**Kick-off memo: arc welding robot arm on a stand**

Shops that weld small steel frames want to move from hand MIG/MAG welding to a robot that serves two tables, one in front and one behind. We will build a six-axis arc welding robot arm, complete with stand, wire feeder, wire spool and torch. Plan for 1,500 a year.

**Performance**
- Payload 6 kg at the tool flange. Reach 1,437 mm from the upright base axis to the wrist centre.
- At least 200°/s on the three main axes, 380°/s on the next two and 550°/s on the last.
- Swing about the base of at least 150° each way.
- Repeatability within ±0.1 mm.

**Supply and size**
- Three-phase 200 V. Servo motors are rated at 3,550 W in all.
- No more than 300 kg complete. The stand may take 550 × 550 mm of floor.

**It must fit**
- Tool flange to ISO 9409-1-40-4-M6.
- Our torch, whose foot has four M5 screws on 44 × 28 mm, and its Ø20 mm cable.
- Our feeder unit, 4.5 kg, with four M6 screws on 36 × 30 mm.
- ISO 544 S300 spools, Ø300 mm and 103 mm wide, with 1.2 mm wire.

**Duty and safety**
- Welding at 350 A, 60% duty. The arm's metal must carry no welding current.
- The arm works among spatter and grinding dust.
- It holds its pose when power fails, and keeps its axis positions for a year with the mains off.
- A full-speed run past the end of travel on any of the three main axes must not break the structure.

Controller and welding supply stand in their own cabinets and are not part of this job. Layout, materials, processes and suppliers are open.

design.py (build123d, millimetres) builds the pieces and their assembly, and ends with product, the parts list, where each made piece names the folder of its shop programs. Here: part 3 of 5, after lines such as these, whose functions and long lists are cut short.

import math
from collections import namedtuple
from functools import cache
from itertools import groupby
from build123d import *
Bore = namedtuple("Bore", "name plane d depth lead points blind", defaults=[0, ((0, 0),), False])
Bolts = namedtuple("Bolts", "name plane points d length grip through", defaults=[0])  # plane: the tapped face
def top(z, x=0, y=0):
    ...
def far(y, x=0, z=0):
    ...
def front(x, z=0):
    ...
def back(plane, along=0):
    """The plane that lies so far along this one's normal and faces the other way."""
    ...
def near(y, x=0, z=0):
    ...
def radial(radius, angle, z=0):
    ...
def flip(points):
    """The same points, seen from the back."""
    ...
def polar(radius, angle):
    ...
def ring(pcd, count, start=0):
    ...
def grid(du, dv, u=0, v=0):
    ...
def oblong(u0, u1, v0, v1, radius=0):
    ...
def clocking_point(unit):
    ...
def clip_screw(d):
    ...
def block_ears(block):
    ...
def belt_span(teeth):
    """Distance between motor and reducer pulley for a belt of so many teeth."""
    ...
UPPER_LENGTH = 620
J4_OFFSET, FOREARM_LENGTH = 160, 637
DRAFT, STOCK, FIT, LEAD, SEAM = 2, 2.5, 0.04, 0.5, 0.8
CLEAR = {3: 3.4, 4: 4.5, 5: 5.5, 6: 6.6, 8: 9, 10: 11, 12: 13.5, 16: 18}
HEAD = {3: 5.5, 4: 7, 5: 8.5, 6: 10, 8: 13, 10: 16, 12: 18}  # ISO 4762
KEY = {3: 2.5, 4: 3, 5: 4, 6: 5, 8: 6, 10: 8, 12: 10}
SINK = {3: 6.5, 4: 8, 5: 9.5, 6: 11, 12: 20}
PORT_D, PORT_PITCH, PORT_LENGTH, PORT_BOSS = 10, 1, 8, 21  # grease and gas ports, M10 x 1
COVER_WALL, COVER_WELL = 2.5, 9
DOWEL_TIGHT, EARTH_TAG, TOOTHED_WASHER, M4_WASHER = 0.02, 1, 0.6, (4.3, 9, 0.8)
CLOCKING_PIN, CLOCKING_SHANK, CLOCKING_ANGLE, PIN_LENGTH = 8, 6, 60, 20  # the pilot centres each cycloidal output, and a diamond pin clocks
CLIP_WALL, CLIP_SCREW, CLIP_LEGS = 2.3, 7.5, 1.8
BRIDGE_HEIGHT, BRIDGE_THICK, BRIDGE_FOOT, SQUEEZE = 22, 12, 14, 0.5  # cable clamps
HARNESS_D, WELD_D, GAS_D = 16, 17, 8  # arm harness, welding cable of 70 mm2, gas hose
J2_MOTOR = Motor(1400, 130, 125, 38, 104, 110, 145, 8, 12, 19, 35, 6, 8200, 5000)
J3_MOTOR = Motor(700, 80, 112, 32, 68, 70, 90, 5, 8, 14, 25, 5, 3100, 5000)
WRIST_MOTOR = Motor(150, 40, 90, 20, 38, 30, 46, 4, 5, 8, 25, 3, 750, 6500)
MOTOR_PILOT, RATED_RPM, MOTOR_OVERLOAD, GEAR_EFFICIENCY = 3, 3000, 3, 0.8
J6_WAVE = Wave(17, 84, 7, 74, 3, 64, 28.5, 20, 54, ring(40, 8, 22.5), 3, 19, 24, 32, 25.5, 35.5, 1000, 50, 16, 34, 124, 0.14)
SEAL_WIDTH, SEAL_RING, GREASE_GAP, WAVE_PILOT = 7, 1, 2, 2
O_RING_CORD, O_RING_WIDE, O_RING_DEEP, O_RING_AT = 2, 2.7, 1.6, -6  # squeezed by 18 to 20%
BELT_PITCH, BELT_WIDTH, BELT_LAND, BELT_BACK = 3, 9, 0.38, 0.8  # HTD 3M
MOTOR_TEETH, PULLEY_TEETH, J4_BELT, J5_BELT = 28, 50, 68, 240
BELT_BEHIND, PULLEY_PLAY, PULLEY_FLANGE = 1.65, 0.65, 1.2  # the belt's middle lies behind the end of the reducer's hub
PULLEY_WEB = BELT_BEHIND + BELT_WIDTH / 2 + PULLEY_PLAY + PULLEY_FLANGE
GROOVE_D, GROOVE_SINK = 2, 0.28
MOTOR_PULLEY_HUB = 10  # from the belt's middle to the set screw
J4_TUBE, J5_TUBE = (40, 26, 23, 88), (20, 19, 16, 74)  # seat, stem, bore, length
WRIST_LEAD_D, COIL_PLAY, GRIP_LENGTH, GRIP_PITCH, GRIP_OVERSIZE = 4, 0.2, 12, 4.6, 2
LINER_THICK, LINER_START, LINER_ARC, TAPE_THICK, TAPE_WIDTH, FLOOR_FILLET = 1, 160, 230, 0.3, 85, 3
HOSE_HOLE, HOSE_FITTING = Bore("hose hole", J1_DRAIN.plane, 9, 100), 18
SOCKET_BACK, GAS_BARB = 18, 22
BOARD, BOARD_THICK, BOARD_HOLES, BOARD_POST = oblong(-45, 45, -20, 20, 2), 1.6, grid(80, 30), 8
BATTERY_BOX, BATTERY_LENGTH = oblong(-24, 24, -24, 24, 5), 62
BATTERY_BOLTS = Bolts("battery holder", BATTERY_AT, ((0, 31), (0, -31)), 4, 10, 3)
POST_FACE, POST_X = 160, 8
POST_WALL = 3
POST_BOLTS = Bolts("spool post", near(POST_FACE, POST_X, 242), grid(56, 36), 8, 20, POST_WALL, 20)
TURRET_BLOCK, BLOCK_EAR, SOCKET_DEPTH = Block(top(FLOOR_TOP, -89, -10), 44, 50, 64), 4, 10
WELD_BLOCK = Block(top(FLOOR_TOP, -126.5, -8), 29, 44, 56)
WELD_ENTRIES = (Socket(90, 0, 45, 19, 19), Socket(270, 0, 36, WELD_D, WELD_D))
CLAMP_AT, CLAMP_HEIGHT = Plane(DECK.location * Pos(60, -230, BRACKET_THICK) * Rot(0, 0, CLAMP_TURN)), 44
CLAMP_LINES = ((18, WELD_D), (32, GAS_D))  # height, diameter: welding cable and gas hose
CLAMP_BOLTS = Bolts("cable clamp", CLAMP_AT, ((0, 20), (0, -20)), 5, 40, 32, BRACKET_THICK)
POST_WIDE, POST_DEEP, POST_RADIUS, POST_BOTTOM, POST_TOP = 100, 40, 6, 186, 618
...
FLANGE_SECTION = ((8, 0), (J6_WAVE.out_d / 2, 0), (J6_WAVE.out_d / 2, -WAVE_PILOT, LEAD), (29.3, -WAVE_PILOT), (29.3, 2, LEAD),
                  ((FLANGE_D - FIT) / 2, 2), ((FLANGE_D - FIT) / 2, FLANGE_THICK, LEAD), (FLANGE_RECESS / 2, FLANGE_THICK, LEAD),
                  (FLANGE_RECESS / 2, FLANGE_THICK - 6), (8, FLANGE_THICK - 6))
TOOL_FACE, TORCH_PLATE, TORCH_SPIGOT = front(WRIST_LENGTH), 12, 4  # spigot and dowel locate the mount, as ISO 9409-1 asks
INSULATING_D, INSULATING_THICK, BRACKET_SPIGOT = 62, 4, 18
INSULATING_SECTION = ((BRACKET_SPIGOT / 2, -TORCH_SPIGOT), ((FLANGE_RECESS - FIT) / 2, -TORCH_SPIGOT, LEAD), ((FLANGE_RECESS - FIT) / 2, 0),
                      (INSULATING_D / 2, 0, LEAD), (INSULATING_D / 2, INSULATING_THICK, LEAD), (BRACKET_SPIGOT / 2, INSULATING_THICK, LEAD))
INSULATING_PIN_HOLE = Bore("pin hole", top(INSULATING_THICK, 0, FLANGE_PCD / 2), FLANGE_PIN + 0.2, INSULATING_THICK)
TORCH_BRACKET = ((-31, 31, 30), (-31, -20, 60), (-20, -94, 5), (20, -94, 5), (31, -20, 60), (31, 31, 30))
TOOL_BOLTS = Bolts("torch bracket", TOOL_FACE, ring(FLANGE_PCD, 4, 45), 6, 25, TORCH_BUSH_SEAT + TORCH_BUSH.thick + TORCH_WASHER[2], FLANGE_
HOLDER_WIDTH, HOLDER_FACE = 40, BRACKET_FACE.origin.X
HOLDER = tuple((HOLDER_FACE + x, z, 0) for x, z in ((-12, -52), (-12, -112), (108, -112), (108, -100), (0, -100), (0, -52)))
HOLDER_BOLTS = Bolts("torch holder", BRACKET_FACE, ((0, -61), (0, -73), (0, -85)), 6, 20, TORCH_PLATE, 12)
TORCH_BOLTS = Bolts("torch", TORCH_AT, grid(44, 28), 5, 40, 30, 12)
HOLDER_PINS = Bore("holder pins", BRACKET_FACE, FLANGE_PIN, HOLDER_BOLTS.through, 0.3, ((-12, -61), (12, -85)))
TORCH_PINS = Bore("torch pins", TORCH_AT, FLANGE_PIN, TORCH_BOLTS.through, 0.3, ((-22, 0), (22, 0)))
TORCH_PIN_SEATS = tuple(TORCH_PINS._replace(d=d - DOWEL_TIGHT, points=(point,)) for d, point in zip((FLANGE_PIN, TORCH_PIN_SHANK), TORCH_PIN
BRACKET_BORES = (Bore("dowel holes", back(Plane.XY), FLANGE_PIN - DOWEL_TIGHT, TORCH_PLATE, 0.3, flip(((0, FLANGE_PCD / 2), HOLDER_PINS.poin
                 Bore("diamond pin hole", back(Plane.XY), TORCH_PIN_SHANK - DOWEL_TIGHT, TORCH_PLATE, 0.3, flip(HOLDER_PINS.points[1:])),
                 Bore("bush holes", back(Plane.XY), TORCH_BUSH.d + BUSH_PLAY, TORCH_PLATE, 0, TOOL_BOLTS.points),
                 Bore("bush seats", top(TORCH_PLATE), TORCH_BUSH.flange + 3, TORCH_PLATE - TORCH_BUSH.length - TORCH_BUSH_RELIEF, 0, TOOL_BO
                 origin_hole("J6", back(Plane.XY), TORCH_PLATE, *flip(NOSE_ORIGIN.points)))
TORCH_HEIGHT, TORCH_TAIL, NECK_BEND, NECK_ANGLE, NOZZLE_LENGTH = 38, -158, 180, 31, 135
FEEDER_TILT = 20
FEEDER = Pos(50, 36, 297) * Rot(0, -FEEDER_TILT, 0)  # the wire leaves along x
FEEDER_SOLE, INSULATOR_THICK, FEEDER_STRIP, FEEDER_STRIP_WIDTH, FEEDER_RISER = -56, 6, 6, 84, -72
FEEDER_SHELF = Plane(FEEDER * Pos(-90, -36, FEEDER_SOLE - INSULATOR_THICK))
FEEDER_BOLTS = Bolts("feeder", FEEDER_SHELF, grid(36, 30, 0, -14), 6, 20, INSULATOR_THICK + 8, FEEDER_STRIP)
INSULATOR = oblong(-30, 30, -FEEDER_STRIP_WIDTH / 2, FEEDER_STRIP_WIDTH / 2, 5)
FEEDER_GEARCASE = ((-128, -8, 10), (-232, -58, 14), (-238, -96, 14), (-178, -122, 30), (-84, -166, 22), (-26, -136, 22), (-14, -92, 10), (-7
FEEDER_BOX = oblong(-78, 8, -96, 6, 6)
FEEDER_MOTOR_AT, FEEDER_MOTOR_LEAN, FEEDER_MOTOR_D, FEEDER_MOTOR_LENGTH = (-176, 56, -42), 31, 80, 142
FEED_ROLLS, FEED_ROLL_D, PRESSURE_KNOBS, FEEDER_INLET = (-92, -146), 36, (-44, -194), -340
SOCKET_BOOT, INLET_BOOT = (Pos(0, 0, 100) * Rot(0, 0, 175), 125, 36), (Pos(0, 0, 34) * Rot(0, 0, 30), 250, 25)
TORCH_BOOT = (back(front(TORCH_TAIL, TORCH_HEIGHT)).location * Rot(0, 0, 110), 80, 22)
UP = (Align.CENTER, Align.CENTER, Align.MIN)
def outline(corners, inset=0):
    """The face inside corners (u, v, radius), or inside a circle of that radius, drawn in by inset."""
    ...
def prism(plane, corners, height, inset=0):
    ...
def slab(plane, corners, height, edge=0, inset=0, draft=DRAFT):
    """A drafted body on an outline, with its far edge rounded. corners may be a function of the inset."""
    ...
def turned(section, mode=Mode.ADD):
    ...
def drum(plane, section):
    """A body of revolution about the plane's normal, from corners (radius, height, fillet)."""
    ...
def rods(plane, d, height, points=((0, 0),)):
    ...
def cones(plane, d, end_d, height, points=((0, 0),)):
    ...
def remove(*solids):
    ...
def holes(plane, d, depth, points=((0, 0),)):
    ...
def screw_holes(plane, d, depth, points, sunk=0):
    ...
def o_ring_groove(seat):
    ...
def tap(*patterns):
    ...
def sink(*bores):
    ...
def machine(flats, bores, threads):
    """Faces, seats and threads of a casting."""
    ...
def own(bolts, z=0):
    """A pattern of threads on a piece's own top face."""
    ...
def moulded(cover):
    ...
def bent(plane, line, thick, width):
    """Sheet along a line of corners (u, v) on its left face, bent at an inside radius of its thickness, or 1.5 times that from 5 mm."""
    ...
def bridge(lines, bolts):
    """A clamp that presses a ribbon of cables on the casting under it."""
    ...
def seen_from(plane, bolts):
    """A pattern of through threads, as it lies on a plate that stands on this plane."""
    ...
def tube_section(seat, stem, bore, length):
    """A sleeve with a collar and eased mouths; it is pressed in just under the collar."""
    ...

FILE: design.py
# ================================================================ spool post
def make_spool_post():
    with BuildPart() as post:
        with BuildSketch(top(POST_BOTTOM, POST_X, POST_FACE + POST_DEEP / 2)):
            RectangleRounded(POST_WIDE, POST_DEEP, POST_RADIUS)
            offset(amount=-POST_WALL, mode=Mode.SUBTRACT)
        extrude(amount=POST_TOP - POST_BOTTOM)
        screw_holes(POST_BOLTS.plane.offset(POST_WALL), 8, POST_WALL, POST_BOLTS.points)
        holes(POST_BOLTS.plane.offset(POST_DEEP), POST_ACCESS, POST_WALL, POST_BOLTS.points)
        holes(SPOOL_AT, SPINDLE_D, POST_DEEP)
    return post.part


def shelf_line():
    level = POST_TOP + SHELF_THICK
    return (SHELF_REAR, level), (SHELF_NOSE, level), (SHELF_NOSE, level - SHELF_LIP)


def make_post_shelf():
    with BuildPart() as shelf:
        add(bent(far(SHELF_NEAR), shelf_line(), SHELF_THICK, SHELF_NEAR - SHELF_FAR))
        add(prism(top(POST_TOP - SHELF_LIP), SHELF, 2 * SHELF_LIP), mode=Mode.INTERSECT)
        sink(CONDUIT_HOLE)
        tap(SHELF_BOLTS)
    return shelf.part


def stay_line():
    return (POST_X + POST_WIDE / 2, STAY_Y), (SHELF_NOSE - SHELF_THICK, STAY_Y), (SHELF_NOSE - SHELF_THICK, SHELF_NEAR)


def make_guard_stay():
    with BuildPart() as stay:
        add(bent(far(STAY_WIDE / 2), stay_line(), SHELF_THICK, STAY_WIDE))
        tap(STAY_THREADS)
    return stay.part


def make_spatter_guard():
    with BuildPart() as sheet:
        extrude(outline(SPATTER_GUARD), SPATTER_THICK)
        holes(top(SPATTER_THICK), SPATTER_HOLE, SPATTER_THICK, SHELF_BOLTS.points + STAY_BOLTS.points)
    return sheet.part


def make_spindle():
    with BuildPart() as spindle:
        turned(SPINDLE_SECTION)
    return spindle.part


def make_spool_hub():
    with BuildPart() as hub:
        turned(HUB_SECTION)
        tap(DRIVE_PIN)
    return hub.part


def make_friction_washer():
    with BuildPart() as washer:
        Cylinder(19, BRAKE_WASHER, align=UP)
        Hole(SPINDLE_D / 2 + 0.2)
    return washer.part


def make_spool_spring():
    with BuildPart() as spring:
        Cylinder(SPRING_D / 2, SPRING_FITTED, align=UP)
        Hole(SPRING_D / 2 - SPRING_WIRE)
    return spring.part


# ================================================================ upper arm
def arm_outline(inset):
    """Two round ends, joined by a hollow arc in front and a full one behind."""
    foot, head, edges, ends = Vector(0, 0), Vector(0, UPPER_LENGTH), [], []
    for radius, side in ((ARM_FRONT_R, 1), (ARM_REAR_R, -1)):
        to_foot, to_head = radius + side * ARM_FOOT_R, radius + side * ARM_HEAD_R
        along = (to_foot ** 2 - to_head ** 2 + UPPER_LENGTH ** 2) / (2 * UPPER_LENGTH)
        centre, size = Vector(math.sqrt(to_foot ** 2 - along ** 2), along), radius + side * inset
        ends.append([centre + (hub - centre).normalized() * size for hub in (foot, head)])
        edges.append(Edge.make_three_point_arc(ends[-1][0], centre - Vector(size, 0), ends[-1][1]))
    edges.append(Edge.make_three_point_arc(ends[0][0], (0, inset - ARM_FOOT_R), ends[1][0]))
    edges.append(Edge.make_three_point_arc(ends[0][1], (0, UPPER_LENGTH + ARM_HEAD_R - inset), ends[1][1]))
    return Face(Wire(edges))


@cache
def arm_skin():
    with BuildPart() as skin:
        add(slab(far(ARM_PARTING), arm_outline, ARM_PARTING - ARM_NEAR, ARM_NEAR_EDGE))
        add(slab(far(ARM_PARTING), arm_outline, ARM_PARTING - ARM_FAR + STOCK, ARM_FAR_EDGE))
        add([slab(far(ARM_PARTING), ARM_STOP, side * ARM_STOP_HALF, 3) for side in (1, -1)])
    return skin.part


@cache
def arm_room():
    with BuildPart() as room:
        extrude(far(ARM_NEAR - ARM_WALL) * arm_outline(ARM_WALL + 1), ARM_NEAR - ARM_FAR - 2 * ARM_WALL, dir=(0, -1, 0))
        fillet(room.edges().filter_by(Axis.Y, reverse=True), 6)
        for hub, unit in ARM_HUBS:  # the dished seats of the reducers
            rim = unit.pilot / 2 + 12
            remove(drum(hub, ((0, -20), (rim, -20), (rim, 2, 4), (unit.out_d / 2 + 8, ARM_SEAT_WALL + STOCK, 4), (0, ARM_SEAT_WALL + STOCK))))
            add(rods(hub.offset(ARM_SEAT_WALL + STOCK + 2), ARM_POCKET - 2 * STOCK, 32))
        add(rods(far(ARM_NEAR + 5), ARM_OPENING_D, 20, ARM_OPENINGS))
        for hood in HOODS_AT:
            add(prism(hood.offset(8), HOOD_WINDOW, -25))
    return room.part


def make_upper_arm():
    with BuildPart() as arm:
        add(arm_skin())
        remove(arm_room())
        machine(ARM_FLATS, ARM_BORES, ARM_THREADS)
    return arm.part


def make_arm_clamp():
    return bridge(ARM_LINES, ARM_CLAMP_BOLTS[0])


def make_hub_cap():
    return moulded(HUB_CAP)


def make_cable_hood():
    return moulded(HOOD)


# ================================================================ elbow
@cache
def elbow_skin():
    with BuildPart() as skin:
        for side in (1, -1):
            add(slab(far(0), ELBOW_OUTLINE, side * ELBOW_HALF, ELBOW_EDGE))
        remove(prism(front(ELBOW_REAR - STOCK), oblong(-80, 80, -100, 120), -40))
        add(drum(near(0), J3_DRUM))
        add(drum(front(0, J4_OFFSET), BARREL))
        for side in (1, -1):
            add(slab(far(0), BARREL_BOSS, side * 26, 4))
            add(slab(far(0), oblong(ELBOW_REAR, -62, 92, ELBOW_TOP + 5, 2), side * 46))
            for x, z in BARREL_RIBS:
                add(slab(far(0, x, z), oblong(-BARREL_RIB_D / 2, BARREL_RIB_D / 2, -30, BARREL_RIB_D / 2, 7), side * BARREL_RIB_HALF, 3))
        add(slab(far(40), BARREL_PAD, 40 - BARREL_PAD_FACE - STOCK))
        add(slab(HOSE_CLIP.plane.offset(-8), HOSE_CLIP_PAD, 8 + STOCK))
        add(slab(near(0), SIDE_COVER.corners, SIDE_FACE + STOCK, 0, -SIDE_RIM))
        add(cones(J3_STOP.plane.offset(STOCK), J3_STOP_BOSS, J3_STOP_BOSS + 5, -ELBOW_HALF - STOCK))
        add(slab(far(0), ENTRY_PAD, ELBOW_HALF))
        add(slab(SIDE_PIP, SIDE_PIP_D / 2, 3, 1.5, draft=10))
        remove(*[slab(far(0), BOSS_NOTCH, side * 28, draft=-DRAFT) for side in (1, -1)])
    return skin.part


@cache
def elbow_room():
    inner = ELBOW_HALF - ELBOW_WALL
    with BuildPart() as room:
        for side in (1, -1):
            add(slab(far(0), ELBOW_OUTLINE, side * inner, 4, ELBOW_WALL))
        remove(prism(front(ELBOW_REAR + 14), oblong(-80, 80, -100, 120), -60))
        add(prism(HATCH_AT.offset(10), HATCH_WINDOW, -30))
        remove(*rods(far(-23), 2 * J3_BOSS_R, 40), prism(far(70), J3_POCKET, 110, -ELBOW_WALL))
        remove(*rods(J3_STOP.plane, J3_STOP_BOSS, -J3_STOP.socket - 10), prism(ELBOW_BLOCK.plane, oblong(-45, 39, -28, 28, 3), -10))
        remove(prism(top(ELBOW_TOP - 15), oblong(-125, -74, -38, 38, 6), 20))
        add(prism(far(80), J3_POCKET, 80 - J3_MOTOR_AT.origin.Y - STOCK))
        add(drum(front(0, J4_OFFSET), BARREL_ROOM))
        add(prism(front(150, J4_OFFSET), BARREL_NOTCH, 90))
        add(prism(far(SIDE_FACE + 8), SIDE_WINDOW, 45))
        add(slab(near(ELBOW_WALL), SIDE_COVER.corners, SIDE_FACE - SIDE_PAD - ELBOW_WALL, 3, ELBOW_WALL - SIDE_RIM))
        add(cones(ENTRY_AT.offset(-ELBOW_WALL), HARNESS_HOLE.d + 1, HARNESS_D, -30))
        remove(*rods(J4_KEY_PORTS.plane, PORT_BOSS, -J4_KEY_PORTS.through, J4_KEY_PORTS.points))
    return room.part


def make_elbow_housing():
    with BuildPart() as housing:
        add(elbow_skin())
        remove(elbow_room())
        machine(ELBOW_FLATS, (*ELBOW_BORES, J3_GREASE_WAY, J4_KEY_WAY), (*ELBOW_THREADS, *ELBOW_JIG_THREADS))
    return housing.part


def entry_clamp_outline():
    with BuildSketch() as sheet:
        add(outline(ENTRY_EDGE + flip(ENTRY_EDGE)[::-1]))
        Circle(ENTRY_BORE / 2, mode=Mode.SUBTRACT)
    return sheet.sketch


def make_entry_clamp():
    with BuildPart() as half:
        extrude(entry_clamp_outline(), ENTRY_THICK)
        sink(*ENTRY_HOLES)
        tap(ENTRY_THREAD)
    return half.part


def make_side_cover():
    return moulded(SIDE_COVER)


def make_elbow_hatch():
    with BuildPart() as hatch:
        extrude(outline(HATCH), HATCH_THICK)
        screw_holes(top(HATCH_THICK), 4, HATCH_THICK, HATCH_BOLTS.points)
        tap(seen_from(HATCH_AT, ELBOW_POSTS))
    return hatch.part


def make_torch_board():
    with BuildPart() as board:
        extrude(outline(TORCH_BOARD), BOARD_THICK)
        holes(top(BOARD_THICK), 3.2, BOARD_THICK, ELBOW_POSTS.points)
    return board.part


def feeder_bracket_line():
    level, end = FEEDER_FOOT.origin.Z + FEEDER_STRIP, FEEDER_SHELF.from_local_coords((30, 0))
    knee = end.Z - (end.X - FEEDER_RISER) * math.tan(math.radians(FEEDER_TILT))
    return (ELBOW_REAR, level), (FEEDER_RISER, level), (FEEDER_RISER, knee), (end.X, end.Z)


def make_feeder_bracket():
    with BuildPart() as bracket:
        add(bent(far(FEEDER_STRIP_WIDTH / 2), feeder_bracket_line(), FEEDER_STRIP, FEEDER_STRIP_WIDTH))
        screw_holes(FEEDER_FOOT.offset(FEEDER_STRIP), 6, FEEDER_STRIP, FEEDER_FOOT_BOLTS.points)
        tap(FEEDER_BOLTS)
    return bracket.part


def make_feeder_insulator():
    with BuildPart() as pad:
        extrude(outline(INSULATOR), INSULATOR_THICK)
        screw_holes(top(INSULATOR_THICK), 6, INSULATOR_THICK, FEEDER_BOLTS.points)
    return pad.part

# ================================================================ belt drives
def make_j4_ring():
    with BuildPart() as carrier:
        turned(RING_SECTION)
        screw_holes(Plane.XY, 5, RING_THICK, RING_BOLTS.points, RING_THICK - RING_BOLTS.grip)
        tap(own(J4_CASE_BOLTS), own(J4_PILLARS))
        sink(RING_ORIGIN)
    return carrier.part


def motor_seat(v=0):
    return Bore("motor seat", top(MOTOR_PLATE, 0, v), WRIST_MOTOR.pilot, MOTOR_PLATE + 0.5, LEAD)


def motor_threads(v=0):
    return Bolts("motor", top(MOTOR_PLATE, 0, v), SMALL_MOTOR_HOLES, 4, 10, WRIST_MOTOR.flange, MOTOR_PLATE)


def coil_post_thread():
    return COIL_POST_THREAD._replace(plane=top(MOTOR_PLATE), points=flip(COIL_POST_THREAD.points))


def j4_plate_outline():
    with BuildSketch() as sheet:
        Circle(J4_PLATE_R)
        Rectangle(J4_PLATE_WIDE, J4_PLATE_WIDE, mode=Mode.INTERSECT)
        add(outline(J4_PLATE_TAB))
        Circle(J4_PLATE_HOLE / 2, mode=Mode.SUBTRACT)
        with Locations(*J4_PILLARS.points):  # slots to tension the belt
            SlotCenterToCenter(J4_SLOT, SHOULDER_D + 0.2, rotation=90, mode=Mode.SUBTRACT)
    return sheet.sketch


def make_j4_motor_plate():
    drop = -belt_span(J4_BELT)
    with BuildPart() as plate:
        extrude(j4_plate_outline(), MOTOR_PLATE)
        sink(motor_seat(drop))
        tap(motor_threads(drop), coil_post_thread())
    return plate.part


def make_j5_motor_plate():
    with BuildPart() as plate:
        with BuildSketch():
            add(outline(J5_PLATE))
            with Locations(*J5_PLATE_BOLTS.points):  # slots to tension the belt
                SlotCenterToCenter(J5_SLOT, MOTOR_PLATE, rotation=-J5_BELT_ANGLE, mode=Mode.SUBTRACT)
        extrude(amount=MOTOR_PLATE)
        sink(motor_seat())
        tap(motor_threads())
    return plate.part


def make_j4_cable_tube():
    with BuildPart() as tube:
        turned(tube_section(*J4_TUBE))
    return tube.part


def make_j5_cable_tube():
    with BuildPart() as tube:
        turned(tube_section(*J5_TUBE))
    return tube.part


# ================================================================ forearm
@cache
def forearm_skin():
    with BuildPart() as skin:
        add(slab(far(BEAM_PARTING), BEAM, BEAM_PARTING - BEAM_NEAR, 4))
        add(slab(far(BEAM_PARTING), BEAM, BEAM_PARTING - BEAM_FAR + STOCK))
        remove(slab(far(BEAM_NEAR + 1), BEAM_RECESS, BEAM_RECESS_DEPTH + 1, draft=20))
        with BuildPart(mode=Mode.PRIVATE) as box:  # over the J5 motor
            add(slab(far(BEAM_PARTING), oblong(248, 430, MOTOR_BOX_LOW, MOTOR_BOX_HIGH + 1), BEAM_PARTING - MOTOR_BOX[2][1] - 1, draft=1.5))
            add(prism(Plane.XY, tuple((x, y, 0) for x, y, _ in MOTOR_BOX), 120), mode=Mode.INTERSECT)
            fillet(box.edges().filter_by(lambda e: e.center().Y > BEAM_PARTING + 1), 7)
        add(box.part)
        add(drum(front(0), ROOT_DISC))
        add(slab(far(BEAM_NEAR - 6), COLLAR, BEAM_NEAR - 6 - COLLAR_TOP, 3))
        remove(slab(far(COLLAR_TOP), COLLAR_GROOVE, 2, draft=20))
        ((start, _, _), (end, _, _), (_, high, _)), (rear, fore) = BEAM_RIB, BEAM_RIB_LOW
        side = ((start, rear, 4), (end, fore, 4), (end, fore + BEAM_RIB_THICK, 4), (start, rear + BEAM_RIB_THICK, 4))
        add(slab(far(BEAM_PARTING), side, BEAM_PARTING - high, draft=1.5) & prism(top(-60), BEAM_RIB, 60))
    return skin.part


@cache
def forearm_room():
    with BuildPart() as room:
        add(prism(far(BEAM_NEAR - BEAM_WALL), BEAM_ROOM, BEAM_NEAR - BEAM_FAR - 2 * BEAM_WALL))
        fillet(room.edges().filter_by(Axis.Y, reverse=True), 4)
        remove(*rods(far(BEAM_NEAR), 14, 40, BELT_COVER.screws + GUARD_POSTS.points))
        add(slab(far(BEAM_FAR + 12), MOTOR_ROOM, BEAM_FAR + 18 - MOTOR_BOX[2][1], 3, draft=0.5))
        add(prism(top(BOX_NOSE_LOW), BOX_NOSE, BOX_NOSE_HIGH - BOX_NOSE_LOW))
        add(prism(J5_MOTOR_AT.offset(8), oblong(-34, 25, -22.5, 22.5, 4), -25))
        for window in BEAM_WINDOWS:
            add(prism(far(BEAM_FAR + 15), window, 23))
        add(prism(far(BEAM_NEAR + 1), BEAM_ENTRY, 15))
    return room.part


def make_forearm():
    with BuildPart() as forearm:
        add(forearm_skin())
        remove(forearm_room())
        machine(FORE_FLATS, (*FORE_BORES, ROOT_BOLT_FACE), FORE_THREADS)
    return forearm.part


def make_lead_guard():
    with BuildPart() as guard:
        with BuildSketch():
            add(outline(GUARD))
            with Locations((FOREARM_LENGTH, 0)):
                Circle(GUARD_END_D / 2)
                Circle(GUARD_HOLE / 2, mode=Mode.SUBTRACT)
        extrude(amount=GUARD_THICK)
        holes(top(GUARD_THICK), 2 * COVER_WELL, GUARD_THICK, BELT_COVER.screws)
        screw_holes(top(GUARD_THICK), GUARD_BOLTS.d, GUARD_THICK, GUARD_BOLTS.points)
    return guard.part


def make_belt_cover():
    return moulded(BELT_COVER)


def make_root_cover():
    return moulded(ROOT_COVER)


def make_j5_ring():
    with BuildPart() as guard:
        turned(J5_RING_SECTION)
        screw_holes(top(J5_RING_THICK), 3, J5_RING_THICK, J5_CASE_BOLTS.points, J5_RING_THICK / 2)
    return guard.part


# ================================================================ wrist
@cache
def wrist_skin():
    with BuildPart() as skin:
        add(slab(far(0), WRIST_OUTLINE, WRIST_HALF, 5))
        add(slab(far(0), WRIST_OUTLINE, -WRIST_HALF - STOCK))
        add(drum(front(0), WRIST_COLLAR))
        add(cones(far(2 - WRIST_HALF), 72, 70, 2 - WRIST_HALF - WRIST_OUTPUT.origin.Y + WAVE_PILOT + STOCK))
    return skin.part


@cache
def wrist_room():
    floor = WRIST_OUTPUT.origin.Y + J5_OUT_BOLTS.grip + STOCK
    with BuildPart() as room:
        add(prism(far(floor), WRIST_ROOM, floor - WRIST_HALF - 8))
        add(rods(WRIST_FACE.offset(8), J6_CUP - 2 * STOCK, -40))
    return room.part


def make_wrist_body():
    with BuildPart() as body:
        add(wrist_skin())
        remove(wrist_room())
        machine(WRIST_FLATS, WRIST_BORES, (*WRIST_THREADS, KEY_PLUG))
    return body.part


def make_wrist_cover():
    return moulded(WRIST_COVER)


def make_j6_housing():
    with BuildPart() as housing:
        turned(J6_HOUSING_SECTION)
        tap(own(J6_CASE_BOLTS), HOUSING_SPARE)
        screw_holes(Plane.XY, 4, J6_STEP, J6_HOUSING_BOLTS.points, J6_STEP - J6_HOUSING_BOLTS.grip)
        tap(motor_threads()._replace(plane=back(top(-J6_DEPTH))))
        holes(KEY_HOLE.plane, KEY_HOLE.d, KEY_HOLE.depth)
    return housing.part


def make_j6_coupling():
    with BuildPart() as hub:
        turned(COUPLING_SECTION)
        screw_holes(back(top(-COUPLING_LENGTH)), 3, COUPLING_LENGTH, COUPLING_HOLES, COUPLING_LENGTH - COUPLING_GRIP)
        remove(keyway(WRIST_MOTOR, top(0), -COUPLING_LENGTH))
        tap(COUPLING_SCREW)
    return hub.part


def make_nose_ring():
    with BuildPart() as nose:
        turned(NOSE_SECTION)
        screw_holes(top(NOSE_LENGTH), 3, NOSE_LENGTH, J6_CASE_BOLTS.points, NOSE_LENGTH + J6_WAVE.flange - J6_CASE_BOLTS.grip)
        sink(NOSE_ORIGIN)
    return nose.part


def make_tool_flange():
    with BuildPart() as flange:
        turned(FLANGE_SECTION)
        screw_holes(top(FLANGE_THICK), 3, FLANGE_THICK, J6_OUT_BOLTS.points, FLANGE_THICK - J6_OUT_BOLTS.grip)
        tap(own(TOOL_BOLTS, FLANGE_THICK))
        sink(FLANGE_PIN_HOLE)
    return flange.part


def make_insulating_flange():
    with BuildPart() as flange:
        turned(INSULATING_SECTION)
        screw_holes(top(INSULATING_THICK), TOOL_BOLTS.d, INSULATING_THICK, TOOL_BOLTS.points)
        sink(INSULATING_PIN_HOLE)
    return flange.part


def make_torch_bracket():
    with BuildPart() as bracket:
        extrude(outline(TORCH_BRACKET), TORCH_PLATE)
        extrude(outline((BRACKET_SPIGOT - FIT) / 2), -TORCH_SPIGOT)
        screw_holes(top(TORCH_PLATE), 6, TORCH_PLATE, HOLDER_BOLTS.points)
        sink(*BRACKET_BORES)
    return bracket.part


def make_torch_holder():
    with BuildPart() as holder:
        add(prism(far(HOLDER_WIDTH / 2), HOLDER, HOLDER_WIDTH))
        tap(HOLDER_BOLTS)
        tap(TORCH_BOLTS)
        sink(HOLDER_PINS, *TORCH_PIN_SEATS)
    return holder.part


# ================================================================ bought: fasteners and seals
@cache
def make_cap_screw(d, length):
    with BuildPart() as screw:
        turned(((0, -length), (d / 2, -length), (d / 2, 0), (HEAD[d] / 2, 0), (HEAD[d] / 2, d, d / 10), (0, d)))
        with BuildSketch(top(d)):
            RegularPolygon(KEY[d] / 2, 6, major_radius=False)
        extrude(amount=-0.55 * d, mode=Mode.SUBTRACT)
    return screw.part


def hexagon_stud(across, height, d, length, tapped=0):
    with BuildPart() as stud:
        with BuildSketch():
            RegularPolygon(across / 2, 6, major_radius=False)
        extrude(amount=height)
        add(rods(Plane.XY, d, -length))
        if tapped:
            holes(top(height), d, tapped)
    return stud.part


def make_lock_nut():
    with BuildPart() as nut:
        with BuildSketch():
            RegularPolygon(9, 6, major_radius=False)
        extrude(amount=12)
        turned(((0, 0), (13, 0), (13, 1.8), (8.5, 3.5), (8.5, LOCK_NUT, 1.2), (0, LOCK_NUT)))
        Hole(SPINDLE_THREAD / 2)
    return nut.part


def make_conduit_nut():
    with BuildPart() as nut:
        with BuildSketch():
            RegularPolygon(15, 6, major_radius=False)
        extrude(amount=10)
        Hole(CONDUIT_THREAD / 2)
    return nut.part


def plain_ring(bore, outside, width):
    with BuildPart() as part:
        Cylinder(outside / 2, width, align=UP)
        Hole(bore / 2)
    return part.part


def make_bush(bush):
    """Its foot stands on z = 0, its flange on top."""
    with BuildPart() as part:
        Cylinder(bush.d / 2, bush.length, align=UP)
        with Locations((0, 0, bush.length)):
            Cylinder(bush.flange / 2, bush.thick, align=UP)
        Hole(bush.bore / 2)
    return part.part


def make_shoulder_screw():
    r, shoulder, end = J4_GUIDES.d / 2, J4_GUIDES.grip, J4_GUIDES.grip - J4_GUIDES.length
    with BuildPart() as screw:
        turned(((0, end), (r, end, 0.4), (r, -2), (r - 0.5, -2), (r - 0.5, 0), (SHOULDER_D / 2, 0), (SHOULDER_D / 2, shoulder), (4.5, shoulder),
                (4.5, shoulder + 4, 0.4), (0, shoulder + 4)))
        with BuildSketch(top(shoulder + 4)):
            RegularPolygon(1.25, 6, major_radius=False)
        extrude(amount=-2, mode=Mode.SUBTRACT)
    return screw.part


def screw_heads(plane, d, points=((0, 0),), sunk=1):
    """The heads of a bought unit's own screws."""
    add(rods(plane.offset(-sunk), HEAD[d], sunk + d / 2, points))
    socket = tuple((*corner, 0) for corner in ring(KEY[d] / math.cos(math.pi / 6), 6))
    remove(*[prism(Plane(plane.location * Pos(u, v, d / 2)), socket, -0.4 * d) for u, v in points])


def make_dowel(d, length):
    with BuildPart() as pin:
        turned(((0, 0), (d / 2, 0, d / 10), (d / 2, length, d / 10), (0, length)))
    return pin.part


def make_diamond_pin(d, shank, length):
    """Its head bears on two lands only, across x, the line to the round dowel or pilot."""
    with BuildPart() as pin:
        turned(((0, 0), (shank / 2, 0, shank / 10), (shank / 2, length / 2), (d / 2, length / 2), (d / 2, length, d / 10), (0, length)))
        with BuildSketch(top(length)):
            Circle(d)
            Polygon((0.45 * d, 0), (0, 0.65 * d), (-0.45 * d, 0), (0, -0.65 * d), align=None, mode=Mode.SUBTRACT)
        extrude(amount=-length / 2, mode=Mode.SUBTRACT)
    return pin.part


def make_drive_pin():
    with BuildPart() as pin:
        add(make_dowel(DRIVE_PIN.d, PIN_LENGTH))
        remove(prism(top(PIN_LENGTH), oblong(-5, 5, -0.6, 0.6), -2))
    return pin.part


def make_hose_fitting():
    with BuildPart() as fitting:
        add(hexagon_stud(14, HOSE_FITTING, PORT_D, PORT_LENGTH))
        holes(top(HOSE_FITTING), 8, 14)
        Hole(3)
    return fitting.part


def make_screw_plug():
    """DIN 906, which seals in its thread; the taper is left off."""
    with BuildPart() as plug:
        turned(((0, -PORT_LENGTH), (PORT_D / 2, -PORT_LENGTH, LEAD), (PORT_D / 2, 0, LEAD), (0, 0)))
        with BuildSketch():
            RegularPolygon(2.5, 6, major_radius=False)
        extrude(amount=-4, mode=Mode.SUBTRACT)
    return plug.part


def make_o_ring(seat):
    with BuildPart() as seal:
        Torus((seat - FIT + O_RING_CORD) / 2 - O_RING_DEEP, O_RING_CORD / 2)
    return seal.part


def make_shaft_seal(shaft, outside):
    r, rim = shaft / 2, outside / 2
    with BuildPart() as seal:
        turned(((r + 1.5, 0), (rim, 0, LEAD), (rim, SEAL_WIDTH, LEAD), (rim - 2, SEAL_WIDTH), (rim - 2, 2), (r + 2.5, 2), (r + 2.5, 6.5),
                (r + 1.5, 6.5), (r - 0.3, 5), (r + 1.5, 2)))
    return seal.part


# ================================================================ bought: servo motors; the flange lies on z = 0, the shaft points up
def keyway(motor, plane, length, play=0):
    """A parallel key of DIN 6885 width, h9, in an H9 keyway: its flanks carry the torque."""
    return prism(plane, oblong(0, motor.shaft / 2 + 0.45 * motor.key - 4 * play, play - motor.key / 2, motor.key / 2 - play), length)


def socket_of(motor, which):
    """Where a lead plugs in: 0 power and brake, 1 encoder. Both face -x."""
    return (-motor.frame / 2 - motor.frame / 8, 0, -0.8 * motor.body) if which == 0 else (-motor.cap_d / 2 - motor.frame / 8, 0, -motor.body - motor.cap / 2)


def make_motor_case(motor):
    half, bore = motor.frame / 2, 0.8 * motor.frame
    with BuildPart() as case:
        with BuildSketch():
            Rectangle(motor.frame, motor.frame)
            chamfer(vertices(), motor.frame / 25)
        extrude(amount=-motor.body)
        corner = polar(motor.pcd / 2, 45)[0] - HEAD[motor.screw] / 2 - 0.4
        with BuildSketch(top(-motor.flange)):  # room for the screws
            with Locations(*grid(2 * corner + half, 2 * corner + half)):
                RectangleRounded(half, half, HEAD[motor.screw] / 2)
        extrude(amount=-motor.body, mode=Mode.SUBTRACT)
        turned(((0, 0), ((motor.pilot - FIT) / 2, 0), ((motor.pilot - FIT) / 2, MOTOR_PILOT, LEAD), (0, MOTOR_PILOT)))
        if motor is not WRIST_MOTOR:
            with BuildSketch(top(-0.24 * motor.body), top(-0.6 * motor.body)):  # seams of the end shields
                Rectangle(2 * motor.frame, 2 * motor.frame)
                Rectangle(motor.frame - 2 * SEAM, motor.frame - 2 * SEAM, mode=Mode.SUBTRACT)
            extrude(amount=-SEAM, mode=Mode.SUBTRACT)
        x, _, z = socket_of(motor, 0)
        add(prism(front(x, z), oblong(-half / 3, half / 3, -half / 3, half / 3, 2), half / 2))
        holes(top(-motor.flange), bore, motor.body - motor.flange - 4)
        screw_holes(Plane.XY, motor.screw, motor.flange, ring(motor.pcd, 4, 45))
        holes(top(MOTOR_PILOT), motor.shaft + 1.1, motor.body + MOTOR_PILOT)
    return case.part


def make_motor_stator(motor):
    outer, inner, start, end = 0.4 * motor.frame, 0.23 * motor.frame, -motor.flange - 2, -0.66 * motor.body
    head = motor.body / 12
    with BuildPart() as stator:
        turned(((inner + 1, start, 1), (outer - 2, start, 1), (outer - 2, start - head), (outer, start - head), (outer, end + head), (outer - 2, end + head),
                (outer - 2, end, 1), (inner + 1, end, 1), (inner + 1, end + head), (inner, end + head), (inner, start - head), (inner + 1, start - head)))
    return stator.part


def make_motor_rotor(motor):
    """Shaft with its key, magnets, brake disc and code disc."""
    r, journal, magnets, disc = (motor.shaft - FIT / 2) / 2, motor.shaft / 2 + 0.5, 0.22 * motor.frame, -0.72 * motor.body
    start, end, code = -motor.flange - motor.body / 10, -0.58 * motor.body, -motor.body - 4
    with BuildPart() as rotor:
        turned(((0, motor.shaft_length), (r, motor.shaft_length, LEAD), (r, MOTOR_PILOT), (journal, MOTOR_PILOT), (journal, start), (magnets, start),
                (magnets, end), (journal, end), (journal, disc), (0.35 * motor.frame, disc), (0.35 * motor.frame, disc - 3), (journal, disc - 3),
                (journal, code), (0.35 * motor.cap_d, code), (0.35 * motor.cap_d, code - 2), (0, code - 2)))
        add(keyway(motor, top(motor.shaft_length - 2), -0.6 * motor.shaft_length, FIT / 2))
        if motor is not WRIST_MOTOR:
            holes(top(motor.shaft_length), motor.key, 18)
    return rotor.part


def make_motor_brake(motor):
    with BuildPart() as brake:
        turned(((motor.shaft / 2 + 2, -0.72 * motor.body - 3.3), (0.4 * motor.frame, -0.72 * motor.body - 3.3, 1), (0.4 * motor.frame, 4 - motor.body),
                (motor.shaft / 2 + 2, 4 - motor.body)))
    return brake.part


def make_motor_encoder(motor):
    """Cap with the reading board inside."""
    r, start, end = motor.cap_d / 2, -motor.body, -motor.body - motor.cap
    with BuildPart() as cap:
        add(drum(Plane.XY, ((0, start), (r, start), (r - 1, end, r / 5), (r / 2, end), (r / 2 - 1, end + 1), (0, end + 1))))
        x, _, z = socket_of(motor, 1)
        add(prism(front(x, z), oblong(-r / 3, r / 3, -motor.cap / 3, motor.cap / 3, 2), motor.frame / 4))
        if motor is J2_MOTOR:  # plug cover
            add(prism(top(end + 1), oblong(14, 38, -22, 22, 3), -4))
            screw_heads(back(top(end - 3)), 3, ((26, 16), (26, -16)))
        if motor is J3_MOTOR:  # a ring in the middle, and four screws on lugs
            add(drum(top(end), oblong(4, 7, 0, 2)))
            add(rods(top(start), 8, -12, ring(motor.cap_d + 3, 4, 20)))
            screw_heads(back(top(start - 12)), 3, ring(motor.cap_d + 3, 4, -20))
        holes(top(start), 2 * r - 6, 8)
        holes(top(start - 9.6), 2 * r - 8, motor.cap - 14)
        holes(top(start), r / 2, 10)
    return cap.part


# ================================================================ bought: cycloidal reducers; the seat lies on z = 0, the output looks up
def race(unit):
    return unit.pilot / 2 - 5


def make_cycloid_case(unit):
    r, pins = (unit.pilot - FIT) / 2, race(unit) - 3
    with BuildPart() as case:
        turned(((race(unit), -unit.back), (r, -unit.back, 1), (r, 0), (unit.od / 2, 0, 1),
                (unit.od / 2, unit.flange, 1), (r, unit.flange), (r, unit.out - 9, 1), (race(unit), unit.out - 9), (race(unit), unit.flange),
                (pins, unit.flange), (pins, -2), (race(unit), -2)))
        o_ring_groove(unit.pilot)
        screw_holes(top(unit.flange), unit.screw, unit.flange, ring(unit.pcd, 16))
    return case.part

def crank_at(unit):
    return ring(0.44 * unit.out_d, 2)


def planet_d(unit):
    return 0.44 * unit.out_d - unit.hub + 7.5


def make_cycloid_carrier(unit):
    """Output flange and hold flange, joined by two posts through the discs."""
    r = (unit.out_d - FIT) / 2
    with BuildPart() as carrier:
        turned(((unit.hub / 2 - 3, unit.flange), (r - 4, unit.flange), (r - 4, unit.flange + 10), (r, unit.flange + 10), (r, unit.out, 1),
                (unit.hub / 2 - 3, unit.out)))
        turned(((unit.hub / 2 + 1, -2), (r - 4, -2), (r - 4, -12), (r, -12), (r, 1 - unit.back), (unit.hub / 2 + 1, 1 - unit.back)))
        add(rods(top(-2), unit.out_d / 5, unit.flange + 2, ring(0.56 * unit.out_d, 2, 90)))
        holes(top(unit.out), unit.out_d / 8, unit.out + unit.back, crank_at(unit))
        holes(top(unit.out), planet_d(unit) + 1.5, unit.out - unit.gear_end + 9, crank_at(unit))
        holes(top(unit.out), unit.out_screw, 21, ring(unit.out_pcd, 6, 30))
        holes(top(unit.out, *clocking_point(unit)), CLOCKING_SHANK - DOWEL_TIGHT, PIN_LENGTH / 2)
    return carrier.part


def make_cycloid_disc(unit):
    with BuildPart() as disc:
        with BuildSketch():
            Circle(race(unit) - 4.6)
            Circle(unit.hub / 2 - 2, mode=Mode.SUBTRACT)
            with Locations(*crank_at(unit)):
                Circle(unit.out_d / 12, mode=Mode.SUBTRACT)
            with Locations(*ring(0.56 * unit.out_d, 2, 90)):
                Circle(unit.out_d / 10 + 2, mode=Mode.SUBTRACT)
        extrude(amount=unit.flange / 2)
    return disc.part


def make_cycloid_crank(unit):
    """Crankshaft with its two eccentrics and its planet gear."""
    with BuildPart() as crank:
        add(rods(top(2 - unit.back), unit.out_d / 8, unit.gear_end + unit.back - 2))
        add(rods(top(unit.gear_end), planet_d(unit), -8))
        for place in disc_places(unit):
            add(rods(Plane(place), unit.out_d / 6, unit.flange / 2))
    return crank.part


def disc_places(unit):
    return Pos(1.3, 0, -1.5), Pos(-1.3, 0, unit.flange / 2 - 0.5)


def make_cycloid_bearing(unit):
    inner, outer = unit.out_d / 2 - 3.97, race(unit)
    third = (outer - inner) / 3
    with BuildPart() as bearing:
        turned(((inner, 0.05), (inner + third, 0.05), (inner + third, 2), (outer - third, 2), (outer - third, 0), (outer, 0), (outer, 10),
                (outer - third, 10), (outer - third, 8), (inner + third, 8), (inner + third, 9.95), (inner, 9.95)))
    return bearing.part


def make_input_gear(unit, motor):
    start, floor, r = 5 - unit.motor, motor.shaft_length - unit.motor, unit.hub / 2
    with BuildPart() as gear:
        turned(((motor.shaft / 2, start, LEAD), (r, start), (r, floor + 5, 1), (r - 7, floor + 5), (r - 7, unit.gear_end - 12), (r - 4, unit.gear_end - 10),
                (r - 4, unit.gear_end, LEAD), (CLEAR[motor.key] / 2, unit.gear_end), (CLEAR[motor.key] / 2, floor), (motor.shaft / 2, floor)))
        remove(keyway(motor, top(start), floor - start))
    return gear.part


# ================================================================ bought: strain wave units and belts
def make_wave_housing(unit):
    r = (unit.body - FIT) / 2
    with BuildPart() as case:
        turned(((unit.shaft / 2 + 0.05, -unit.depth), (r, -unit.depth, 0.8), (r, 0), (unit.od / 2, 0), (unit.od / 2, unit.flange), (r, unit.flange),
                (r, unit.out - 3, 0.8), (unit.out_d / 2 + 0.05, unit.out - 3), (unit.out_d / 2 + 0.05, 2), (unit.shaft / 2 + 0.05, 2)))
        screw_holes(top(unit.flange), unit.screw, unit.flange, ring(unit.pcd, 12))
    return case.part


def make_wave_output(unit):
    r = (unit.out_d - FIT) / 2
    with BuildPart() as disc:
        turned(((unit.shaft / 2 + 0.45, 2.1), (r, 2.1, LEAD), (r, unit.out, LEAD), (unit.shaft / 2 + 0.45, unit.out)))
        holes(top(unit.out), unit.out_screw, 9, unit.out_holes)
    return disc.part


def make_wave_input(unit):
    hub = (unit.hub - FIT) / 2
    with BuildPart() as shaft:
        turned(((unit.bore / 2, -unit.end), (hub, -unit.end, 0.3), (hub, -unit.depth - 0.4), (unit.shaft / 2, -unit.depth - 0.4),
                (unit.shaft / 2, unit.out - 1), (unit.bore / 2, unit.out - 1)))
        holes(back(top(-unit.end)), 3, 5, ring(unit.hub_pcd, 6))
    return shaft.part


def flanged_pulley(teeth, bore):
    """The belt's middle lies on z = 0."""
    r, face = teeth * BELT_PITCH / math.tau - BELT_LAND, BELT_WIDTH / 2 + PULLEY_PLAY
    side = ((r, face), (r + 1.7, face), (r + 1.7, face + PULLEY_FLANGE), (bore / 2, face + PULLEY_FLANGE))
    with BuildPart() as pulley:
        turned(side + flip(side)[::-1])
        holes(top(face), GROOVE_D, 2 * face, ring(2 * (r - GROOVE_SINK), teeth))
    return pulley.part


def make_motor_pulley():
    with BuildPart() as pulley:
        add(flanged_pulley(MOTOR_TEETH, WRIST_MOTOR.shaft))
        add(drum(Plane.XY, oblong(WRIST_MOTOR.shaft / 2, 10, 0, MOTOR_PULLEY_HUB + 3.8)))
        remove(keyway(WRIST_MOTOR, top(-10), 30), *rods(near(0, 0, MOTOR_PULLEY_HUB), 4, 12))
    return pulley.part


def make_reducer_pulley(unit):
    with BuildPart() as pulley:
        add(flanged_pulley(PULLEY_TEETH, unit.bore))
        remove(*rods(top(BELT_BEHIND), unit.hub, BELT_WIDTH))
        screw_holes(top(BELT_BEHIND), 3, PULLEY_WEB, ring(unit.hub_pcd, 6))
    return pulley.part


def make_set_screw(d=4, length=5):
    with BuildPart() as screw:
        turned(((0, -length), (d / 2, -length, LEAD), (d / 2, 0), (0, 0)))
        with BuildSketch():
            RegularPolygon(d / 4, 6, major_radius=False)
        extrude(amount=-d / 2, mode=Mode.SUBTRACT)
    return screw.part


def make_belt(teeth):
    """Round the reducer's pulley at the origin and the motor's on +x; its teeth are left off."""
    span = belt_span(teeth)
    big, small = (n * BELT_PITCH / math.tau for n in (PULLEY_TEETH, MOTOR_TEETH))
    leave = math.degrees(math.acos((big - small) / span))
    with BuildPart() as belt:
        with BuildSketch():
            for out, mode in ((BELT_BACK, Mode.ADD), (-BELT_LAND, Mode.SUBTRACT)):
                with BuildLine():
                    wheel = CenterArc((0, 0), big + out, leave, 360 - 2 * leave)
                    pinion = CenterArc((span, 0), small + out, -leave, 2 * leave)
                    Line(wheel @ 1, pinion @ 0)
                    Line(pinion @ 1, wheel @ 0)
                make_face(mode=mode)
        extrude(amount=BELT_WIDTH / 2, both=True)
    return belt.part


# ================================================================ bought: electrics
def make_socket(body, flange, pitch):
    r = body / 2
    with BuildPart() as socket:
        extrude(outline(oblong(-flange / 2, flange / 2, -flange / 2, flange / 2, 4)), 4)
        turned(((0, -SOCKET_BACK), (r - 3, -SOCKET_BACK), (r, -10), (r, 0), (r + 2, 0), (r + 2, 22, 1), (r - 1, 22), (r - 1, 8), (0, 8)))
        add(prism(top(8), oblong(-1.5, 1.5, r - 3, r), 14))  # key
        add(rods(top(8), 2, 8, ring(body - 14, 8)))
        screw_holes(top(4), 4, 4, grid(pitch, pitch))
    return socket.part


def make_gas_coupling():
    with BuildPart() as coupling:
        add(hexagon_stud(14, 6, PORT_D, PORT_LENGTH))
        turned(((0, 6), (6, 6), (6, 22, 1), (0, 22)))
        turned(((0, -PORT_LENGTH), (2.8, -PORT_LENGTH), (2.8, -17), (3.3, -17), (2.6, -GAS_BARB), (0, -GAS_BARB)))  # hose barb
        Hole(2)
    return coupling.part


def make_battery():
    """The pack plugs into its holder from outside; both are one solid."""
    with BuildPart() as holder:
        add(slab(Plane.XY, BATTERY_BOX, BATTERY_LENGTH, 3, draft=0.5))
        extrude(outline(oblong(-9, 9, -37, 37, 5)), BATTERY_BOLTS.grip)
        screw_holes(top(BATTERY_BOLTS.grip), 4, BATTERY_BOLTS.grip, BATTERY_BOLTS.points)
    return holder.part


def block_body(block):
    u, v = block.wide / 2, block.long / 2
    add([prism(Plane.XY, oblong(-u, u, -v, v, 2), block.height), prism(Plane.XY, oblong(-7, 7, -v - 12, v + 12, 4), BLOCK_EAR)])
    screw_holes(top(BLOCK_EAR), 4, BLOCK_EAR, block_ears(block))


def socket_mouth(block, socket):
    return Plane(radial(block.long / 2, socket.side, socket.height).location * Pos(socket.across, 0))


def make_connector_block(block, sockets):
    """Each plug lies wholly in its socket, keyed by one blunt corner; the contacts are left off."""
    with BuildPart() as body:
        block_body(block)
        for socket in sockets.values():
            u, v = socket.wide / 2, socket.high / 2
            remove(prism(socket_mouth(block, socket), ((-u, -v, 0), (u, -v, 0), (u, v, min(u, v) / 2), (-u, v, 0)), -SOCKET_DEPTH))
    return body.part


def make_welding_terminal():
    with BuildPart() as body:
        block_body(WELD_BLOCK)
        for entry in WELD_ENTRIES:
            mouth = socket_mouth(WELD_BLOCK, entry)
            holes(mouth, entry.wide, SOCKET_DEPTH)
            holes(top(WELD_BLOCK.height, mouth.origin.X, mouth.offset(-SOCKET_DEPTH - 5).origin.Y), 8, 2)  # over its clamping screw
    return body.part


def make_cable_clamp():
    with BuildPart() as clamp:
        add(prism(front(-16), ((-27, 0, 0), (27, 0, 0), (27, CLAMP_HEIGHT, 3), (-27, CLAMP_HEIGHT, 3)), 32))
        for height, d in CLAMP_LINES:
            holes(front(16, height), d - SQUEEZE, 32)
        screw_holes(top(CLAMP_HEIGHT), 5, CLAMP_HEIGHT, CLAMP_BOLTS.points, CLAMP_HEIGHT - CLAMP_BOLTS.grip)
    return clamp.part


def make_cable_clip(d):
    """Band and rubber lining are one solid."""
    r, screw = d / 2 + CLIP_WALL, d / 2 + CLIP_SCREW
    with BuildPart() as clip:
        add(rods(far(6, 0, r), 2 * r, 12))
        extrude(outline(oblong(0, screw + 6, -6, 6)), CLIP_LEGS)
        holes(near(6, 0, r), d, 12)
        holes(top(CLIP_LEGS, screw), clip_screw(d)[0] + 0.3, CLIP_LEGS)
    return clip.part


def make_grommet(bores):
    """The slits that let the leads in lie closed."""
    r, wall = LEAD_HOLES.d / 2, LEAD_HOLES.depth
    with BuildPart() as grommet:
        turned(((0, 2), (r + 2, 2, 1), (r + 2, 0), (r, 0), (r, -wall), (r + 1, -wall), (r - LEAD, -wall - 2), (0, -wall - 2)))
        holes(top(2), LEAD_D - SQUEEZE, wall + 4, bores)
    return grommet.part


def make_harness_grommet():
    """As squeezed in its clamp, with a collar that seals the hole and a tail that eases the bend; its slit lies closed."""
    bore, waist, collar, end = HARNESS_D / 2, ENTRY_BORE / 2, HARNESS_HOLE.d / 2, ENTRY_THICK + ENTRY_TAIL
    with BuildPart() as grommet:
        turned(((bore + 1, -4), (collar, -4, LEAD), (collar, 0), (waist, 0), (waist, ENTRY_THICK), (waist + 3, ENTRY_THICK), (bore + 1.5, end),
                (bore, end), (bore, ENTRY_THICK + 2), (bore - SQUEEZE, ENTRY_THICK), (bore - SQUEEZE, 0)))
    return grommet.part


def make_lead_grip(tube, bores):
    """At its free size, over the tube's bore; the slits that let the leads in lie closed."""
    r = (tube[2] + GRIP_OVERSIZE) / 2
    with BuildPart() as grip:
        turned(((0, 0), (r, 0), (r, -GRIP_LENGTH, GRIP_OVERSIZE), (0, -GRIP_LENGTH)))
        holes(Plane.XY, WRIST_LEAD_D - SQUEEZE, GRIP_LENGTH, bores)
    return grip.part


def make_motor_tape():
    with BuildPart() as tape:
        extrude(outline(MOTOR_TAPE), TAPE_THICK)
    return tape.part


def make_earth_tag():
    with BuildPart() as tag:
        extrude(outline(4.75), EARTH_TAG)
        extrude(outline(oblong(0, 10, -2.4, 2.4)), EARTH_TAG)
        add(rods(front(8.3, 3.4), 6.7, 13.5))
        holes(front(21.8, 3.4), 4.6, 7)
        holes(top(EARTH_TAG), 5.3, EARTH_TAG)
    return tag.part


# ================================================================ bought: welding gear
def make_spool():
    half, core = SPOOL_WIDTH / 2, SPOOL_CORE / 2
    side = ((SPOOL_BORE / 2, half), (32, half), (32, half - 20), (core - 4, half - 20), (core - 4, half), (core + 4, half), (core + 4, half - 2),
            (SPOOL_D / 2 - 5, half - 2), (SPOOL_D / 2 - 5, half), (SPOOL_D / 2, half), (SPOOL_D / 2, half - 5), (core, half - 5))
    with BuildPart() as spool:
        turned(side + flip(side)[::-1])
        with Locations((0, 0, half - 1.5), (0, 0, 1.5 - half)):
            with PolarLocations((core + SPOOL_D / 2) / 2, 12):
                Box(SPOOL_D / 2 - core - 4, 2.5, 2)
        with PolarLocations((core + 28) / 2, 6):
            Box(core - 32, 3, SPOOL_WIDTH - 20)
        add(rods(top(-half), SPOOL_PIN_HOLE + 6, SPOOL_WIDTH - 12, DRIVE_PIN.points))
        holes(top(half), SPOOL_PIN_HOLE, SPOOL_WIDTH, DRIVE_PIN.points)
        holes(top(half), 6, 5, (polar(122, 186), polar(122, 158)))  # for the wire's end
    return spool.part


def make_spool_knob():
    with BuildPart() as knob:
        with BuildSketch():
            Circle(35)
            with PolarLocations(40, 8):
                Circle(10, mode=Mode.SUBTRACT)
        extrude(amount=KNOB_THICK)
        chamfer(knob.faces().sort_by(Axis.Z)[-1].edges(), 2)
        holes(back(Plane.XY), HUB_THREAD, HUB_NOSE + 1)
    return knob.part


def along_boot(boot, part=1):
    """The place so far along a bent sleeve, looking onward."""
    start, radius, angle = boot
    return start * Pos(radius, 0) * Rot(0, part * angle, 0) * Pos(-radius, 0)


def bent_sleeve(boot, d):
    start, radius, angle = boot
    return start * Solid.revolve(Face(Wire.make_circle(d / 2), [Wire.make_circle(2)]), angle, Axis((radius, 0, 0), (0, 1, 0)))


def make_conduit_socket():
    with BuildPart() as fitting:
        turned(((2, -CONDUIT_STUD), (CONDUIT_THREAD / 2, -CONDUIT_STUD), (CONDUIT_THREAD / 2, 0), (21, 0, 3), (21, 84, 4), (13, 88), (10, 100), (2, 100)))
        add(bent_sleeve(SOCKET_BOOT, 18))
    return fitting.part


def make_conduit_coupling():
    with BuildPart() as fitting:
        turned(((2, -10), (6, -10), (6, 0), (13, 0, 1), (13, 10), (11, 10), (11, 14), (14, 14, 1), (14, 34, 1), (2, 34)))
    return fitting.part


def make_conduit_boot():
    with BuildPart() as boot:
        add(bent_sleeve(INLET_BOOT, 18))
    return boot.part


def make_feeder_frame():
    """Insulating frame: sole, back plate, the two wire guides and the inlet tube."""
    with BuildPart() as frame:
        add(prism(top(FEEDER_SOLE), oblong(-118, -62, -74, 26, 6), 8))
        add(prism(far(26), oblong(-208, -28, FEEDER_SOLE + 4, 36, 8), 18))
        for start, end in ((-68, 0), (-215, -170)):
            add(prism(front(start), oblong(-20, 20, -22, 20, 5), end - start))
        add(rods(front(FEEDER_INLET), 24, 130))
        holes(front(0), 24, 20)
        holes(back(front(FEEDER_INLET)), 12, 13)
        holes(front(0), 3, -FEEDER_INLET)
        screw_holes(Plane(FEEDER.inverse() * FEEDER_SHELF.offset(FEEDER_BOLTS.grip).location), 6, 8, FEEDER_BOLTS.points)
    return frame.part


def make_feeder_motor():
    """Worm gear case and motor, with the encoder under its end cap."""
    r, length = FEEDER_MOTOR_D / 2, FEEDER_MOTOR_LENGTH
    stem = Plane(Pos(FEEDER_MOTOR_AT) * Rot(0, -FEEDER_MOTOR_LEAN, 0))
    with BuildPart() as motor:
        add(slab(far(34), FEEDER_GEARCASE, -44, 7))
        add(prism(far(26), oblong(-200, -110, -52, -20, 8), -10))
        add(drum(stem, ((0, -30), (r, -30, 8), (r, 0), (r - 2, 0), (r - 2, length - 48), (r, length - 46), (r, length - 14, 3), (r - 5, length - 12),
                        (r - 5, length, 6), (0, length))))
        ears = ((-242, -82), (-222, -108))
        add(rods(far(72), 20, 24, ears))
        screw_heads(near(72), 6, flip(ears))
        screw_heads(near(78), 5, flip(((-170, -104), (-92, -146), (-130, -36), (-120, -98))))
        for height in (42, length - 54):  # brush holders
            screw_heads(Plane(stem.location * radial(r - 2, 150, height).location), 5)
        split(bisect_by=near(26))
    return motor.part


def make_feeder_box():
    """Terminal box, with the gas valve on its front end."""
    with BuildPart() as box:
        add(slab(far(26), FEEDER_BOX, -58, 3))
        remove(prism(far(76), FEEDER_BOX, SEAM) - prism(far(76), FEEDER_BOX, SEAM, 2.5))  # seam of the lid
        remove(make_feeder_motor())
        screw_heads(near(84), 5, flip(((-34, -4), (-34, -86))))
        add(rods(front(0, -70), 26, 34, ((40, 0),)) + rods(front(0, -70), 14, 60, ((40, 0),)))
    return box.part


def make_feed_roll():
    with BuildPart() as roll:
        turned(((0, -8), (5, -8), (5, -6), (FEED_ROLL_D / 2, -6, LEAD), (FEED_ROLL_D / 2, -0.8), (FEED_ROLL_D / 2 - 0.8, 0), (FEED_ROLL_D / 2, 0.8),
                (FEED_ROLL_D / 2, 6, LEAD), (6, 6), (6, 10, 1), (0, 10)))
    return roll.part


def make_pressure_arms():
    with BuildPart() as arms:
        add(prism(front(-206), oblong(-12, 30, 37, 48, 3), 176))
        add(prism(far(26), oblong(-140, -36, 10, 40, 5), -4))
        remove(prism(top(45), oblong(-180, -58, 4, 12, 3), 5), make_feeder_motor())
        screw_heads(near(30, -52, 32), 5)  # pivot
    return arms.part


def make_pressure_knob():
    with BuildPart() as knob:
        add(drum(Plane.XY, ((0, 0), (5, 0), (5, 18), (11, 18, 3), (11, 43, 5), (0, 43))))
    return knob.part


def make_torch_plug():
    with BuildPart() as plug:
        turned(((2, -18), (12, -18), (12, 0), (16, 0), (16, 12), (24, 14, 3), (24, 70), (26, 72), (26, 110), (21, 154), (24, 154, 1), (24, 168, 2), (2, 168)))
        remove(*[prism(top(18), oblong(side * 23, side * 28, -SEAM / 2, SEAM / 2), 116) for side in (1, -1)])  # seam of the two shells
        add(slab(near(14, 0, 46), oblong(-11, 11, -27, 27, 8), 15, 2))
        add(rods(near(20, 0, 62), 12, 22))  # gas nipple
        screw_heads(near(29, 0, 30), 3)
        screw_heads(radial(23, 45, 136), 3)
    return plug.part


def make_cable_sleeve():
    with BuildPart() as sleeve:
        turned(((2, 168), (16, 168), (15, 220), (11, 290), (2, 290)))
    return sleeve.part


def torch_axis():
    return front(0, TORCH_HEIGHT)


def make_shock_sensor():
    with BuildPart() as body:
        add(drum(torch_axis(), ((0, TORCH_TAIL), (12.5, TORCH_TAIL), (14, -150), (16, -80), (18, -34), (25, -32, 3), (25, 42, 3),
                                (20, 46), (19, 92, 5), (0, 92))))
        extrude(outline(oblong(-30, 30, -22, 22, 5)), TORCH_BOLTS.grip)
        holes(top(70), SINK[5], 70 - TORCH_BOLTS.grip, TORCH_BOLTS.points)
        screw_holes(top(TORCH_BOLTS.grip), 5, TORCH_BOLTS.grip, TORCH_BOLTS.points)
        holes(back(Plane.XY), FLANGE_PIN, PIN_LENGTH / 2 + 1, TORCH_PINS.points)
    return body.part


def make_torch_sleeve():
    """With its two cable ties."""
    with BuildPart() as sleeve:
        add(bent_sleeve(TORCH_BOOT, 25))
        for part in (0.3, 0.9):
            tie = Plane(along_boot(TORCH_BOOT, part))
            add([drum(tie, oblong(11, 14, -2, 2)), prism(tie.offset(-2.5), oblong(-19, -11.5, -3, 3), 5)])
    return sleeve.part


def make_torch_hood():
    with BuildPart() as hood:
        add(drum(torch_axis(), ((0, -152), (19, -152, 3), (25, -136, 10), (26, -88), (28, -88, 1), (28, -78, 3), (0, -78))))
        add(slab(top(TORCH_HEIGHT), oblong(-126, -90, -17, 17, 8), -46, 5))
        for x, y in ((-143, -22), (-83, -28)):
            screw_heads(far(y, x, TORCH_HEIGHT), 3, sunk=2)
        remove(make_shock_sensor())
    return hood.part


def nozzle_plane():
    return Plane(Pos(NECK_BEND, 0, TORCH_HEIGHT) * Rot(0, 90 + NECK_ANGLE, 0))


def make_torch_neck():
    with BuildPart() as neck:
        with BuildLine():
            FilletPolyline((92, 0, TORCH_HEIGHT), nozzle_plane().origin, nozzle_plane().offset(48).origin, radius=80)
        with BuildSketch(torch_axis().offset(92)):
            Circle(9)
        sweep()
    return neck.part


def make_nozzle():
    """Gas nozzle with the contact tip and the end of the wire."""
    end = NOZZLE_LENGTH - 15
    with BuildPart() as nozzle:
        turned(((0, 48), (12, 48, 1), (12, end - 22), (9.5, end), (8, end), (8, end - 30), (3.5, end - 30), (3, end - 1), (0.6, end - 1),
                (0.6, NOZZLE_LENGTH), (0, NOZZLE_LENGTH)))
    return nozzle.part
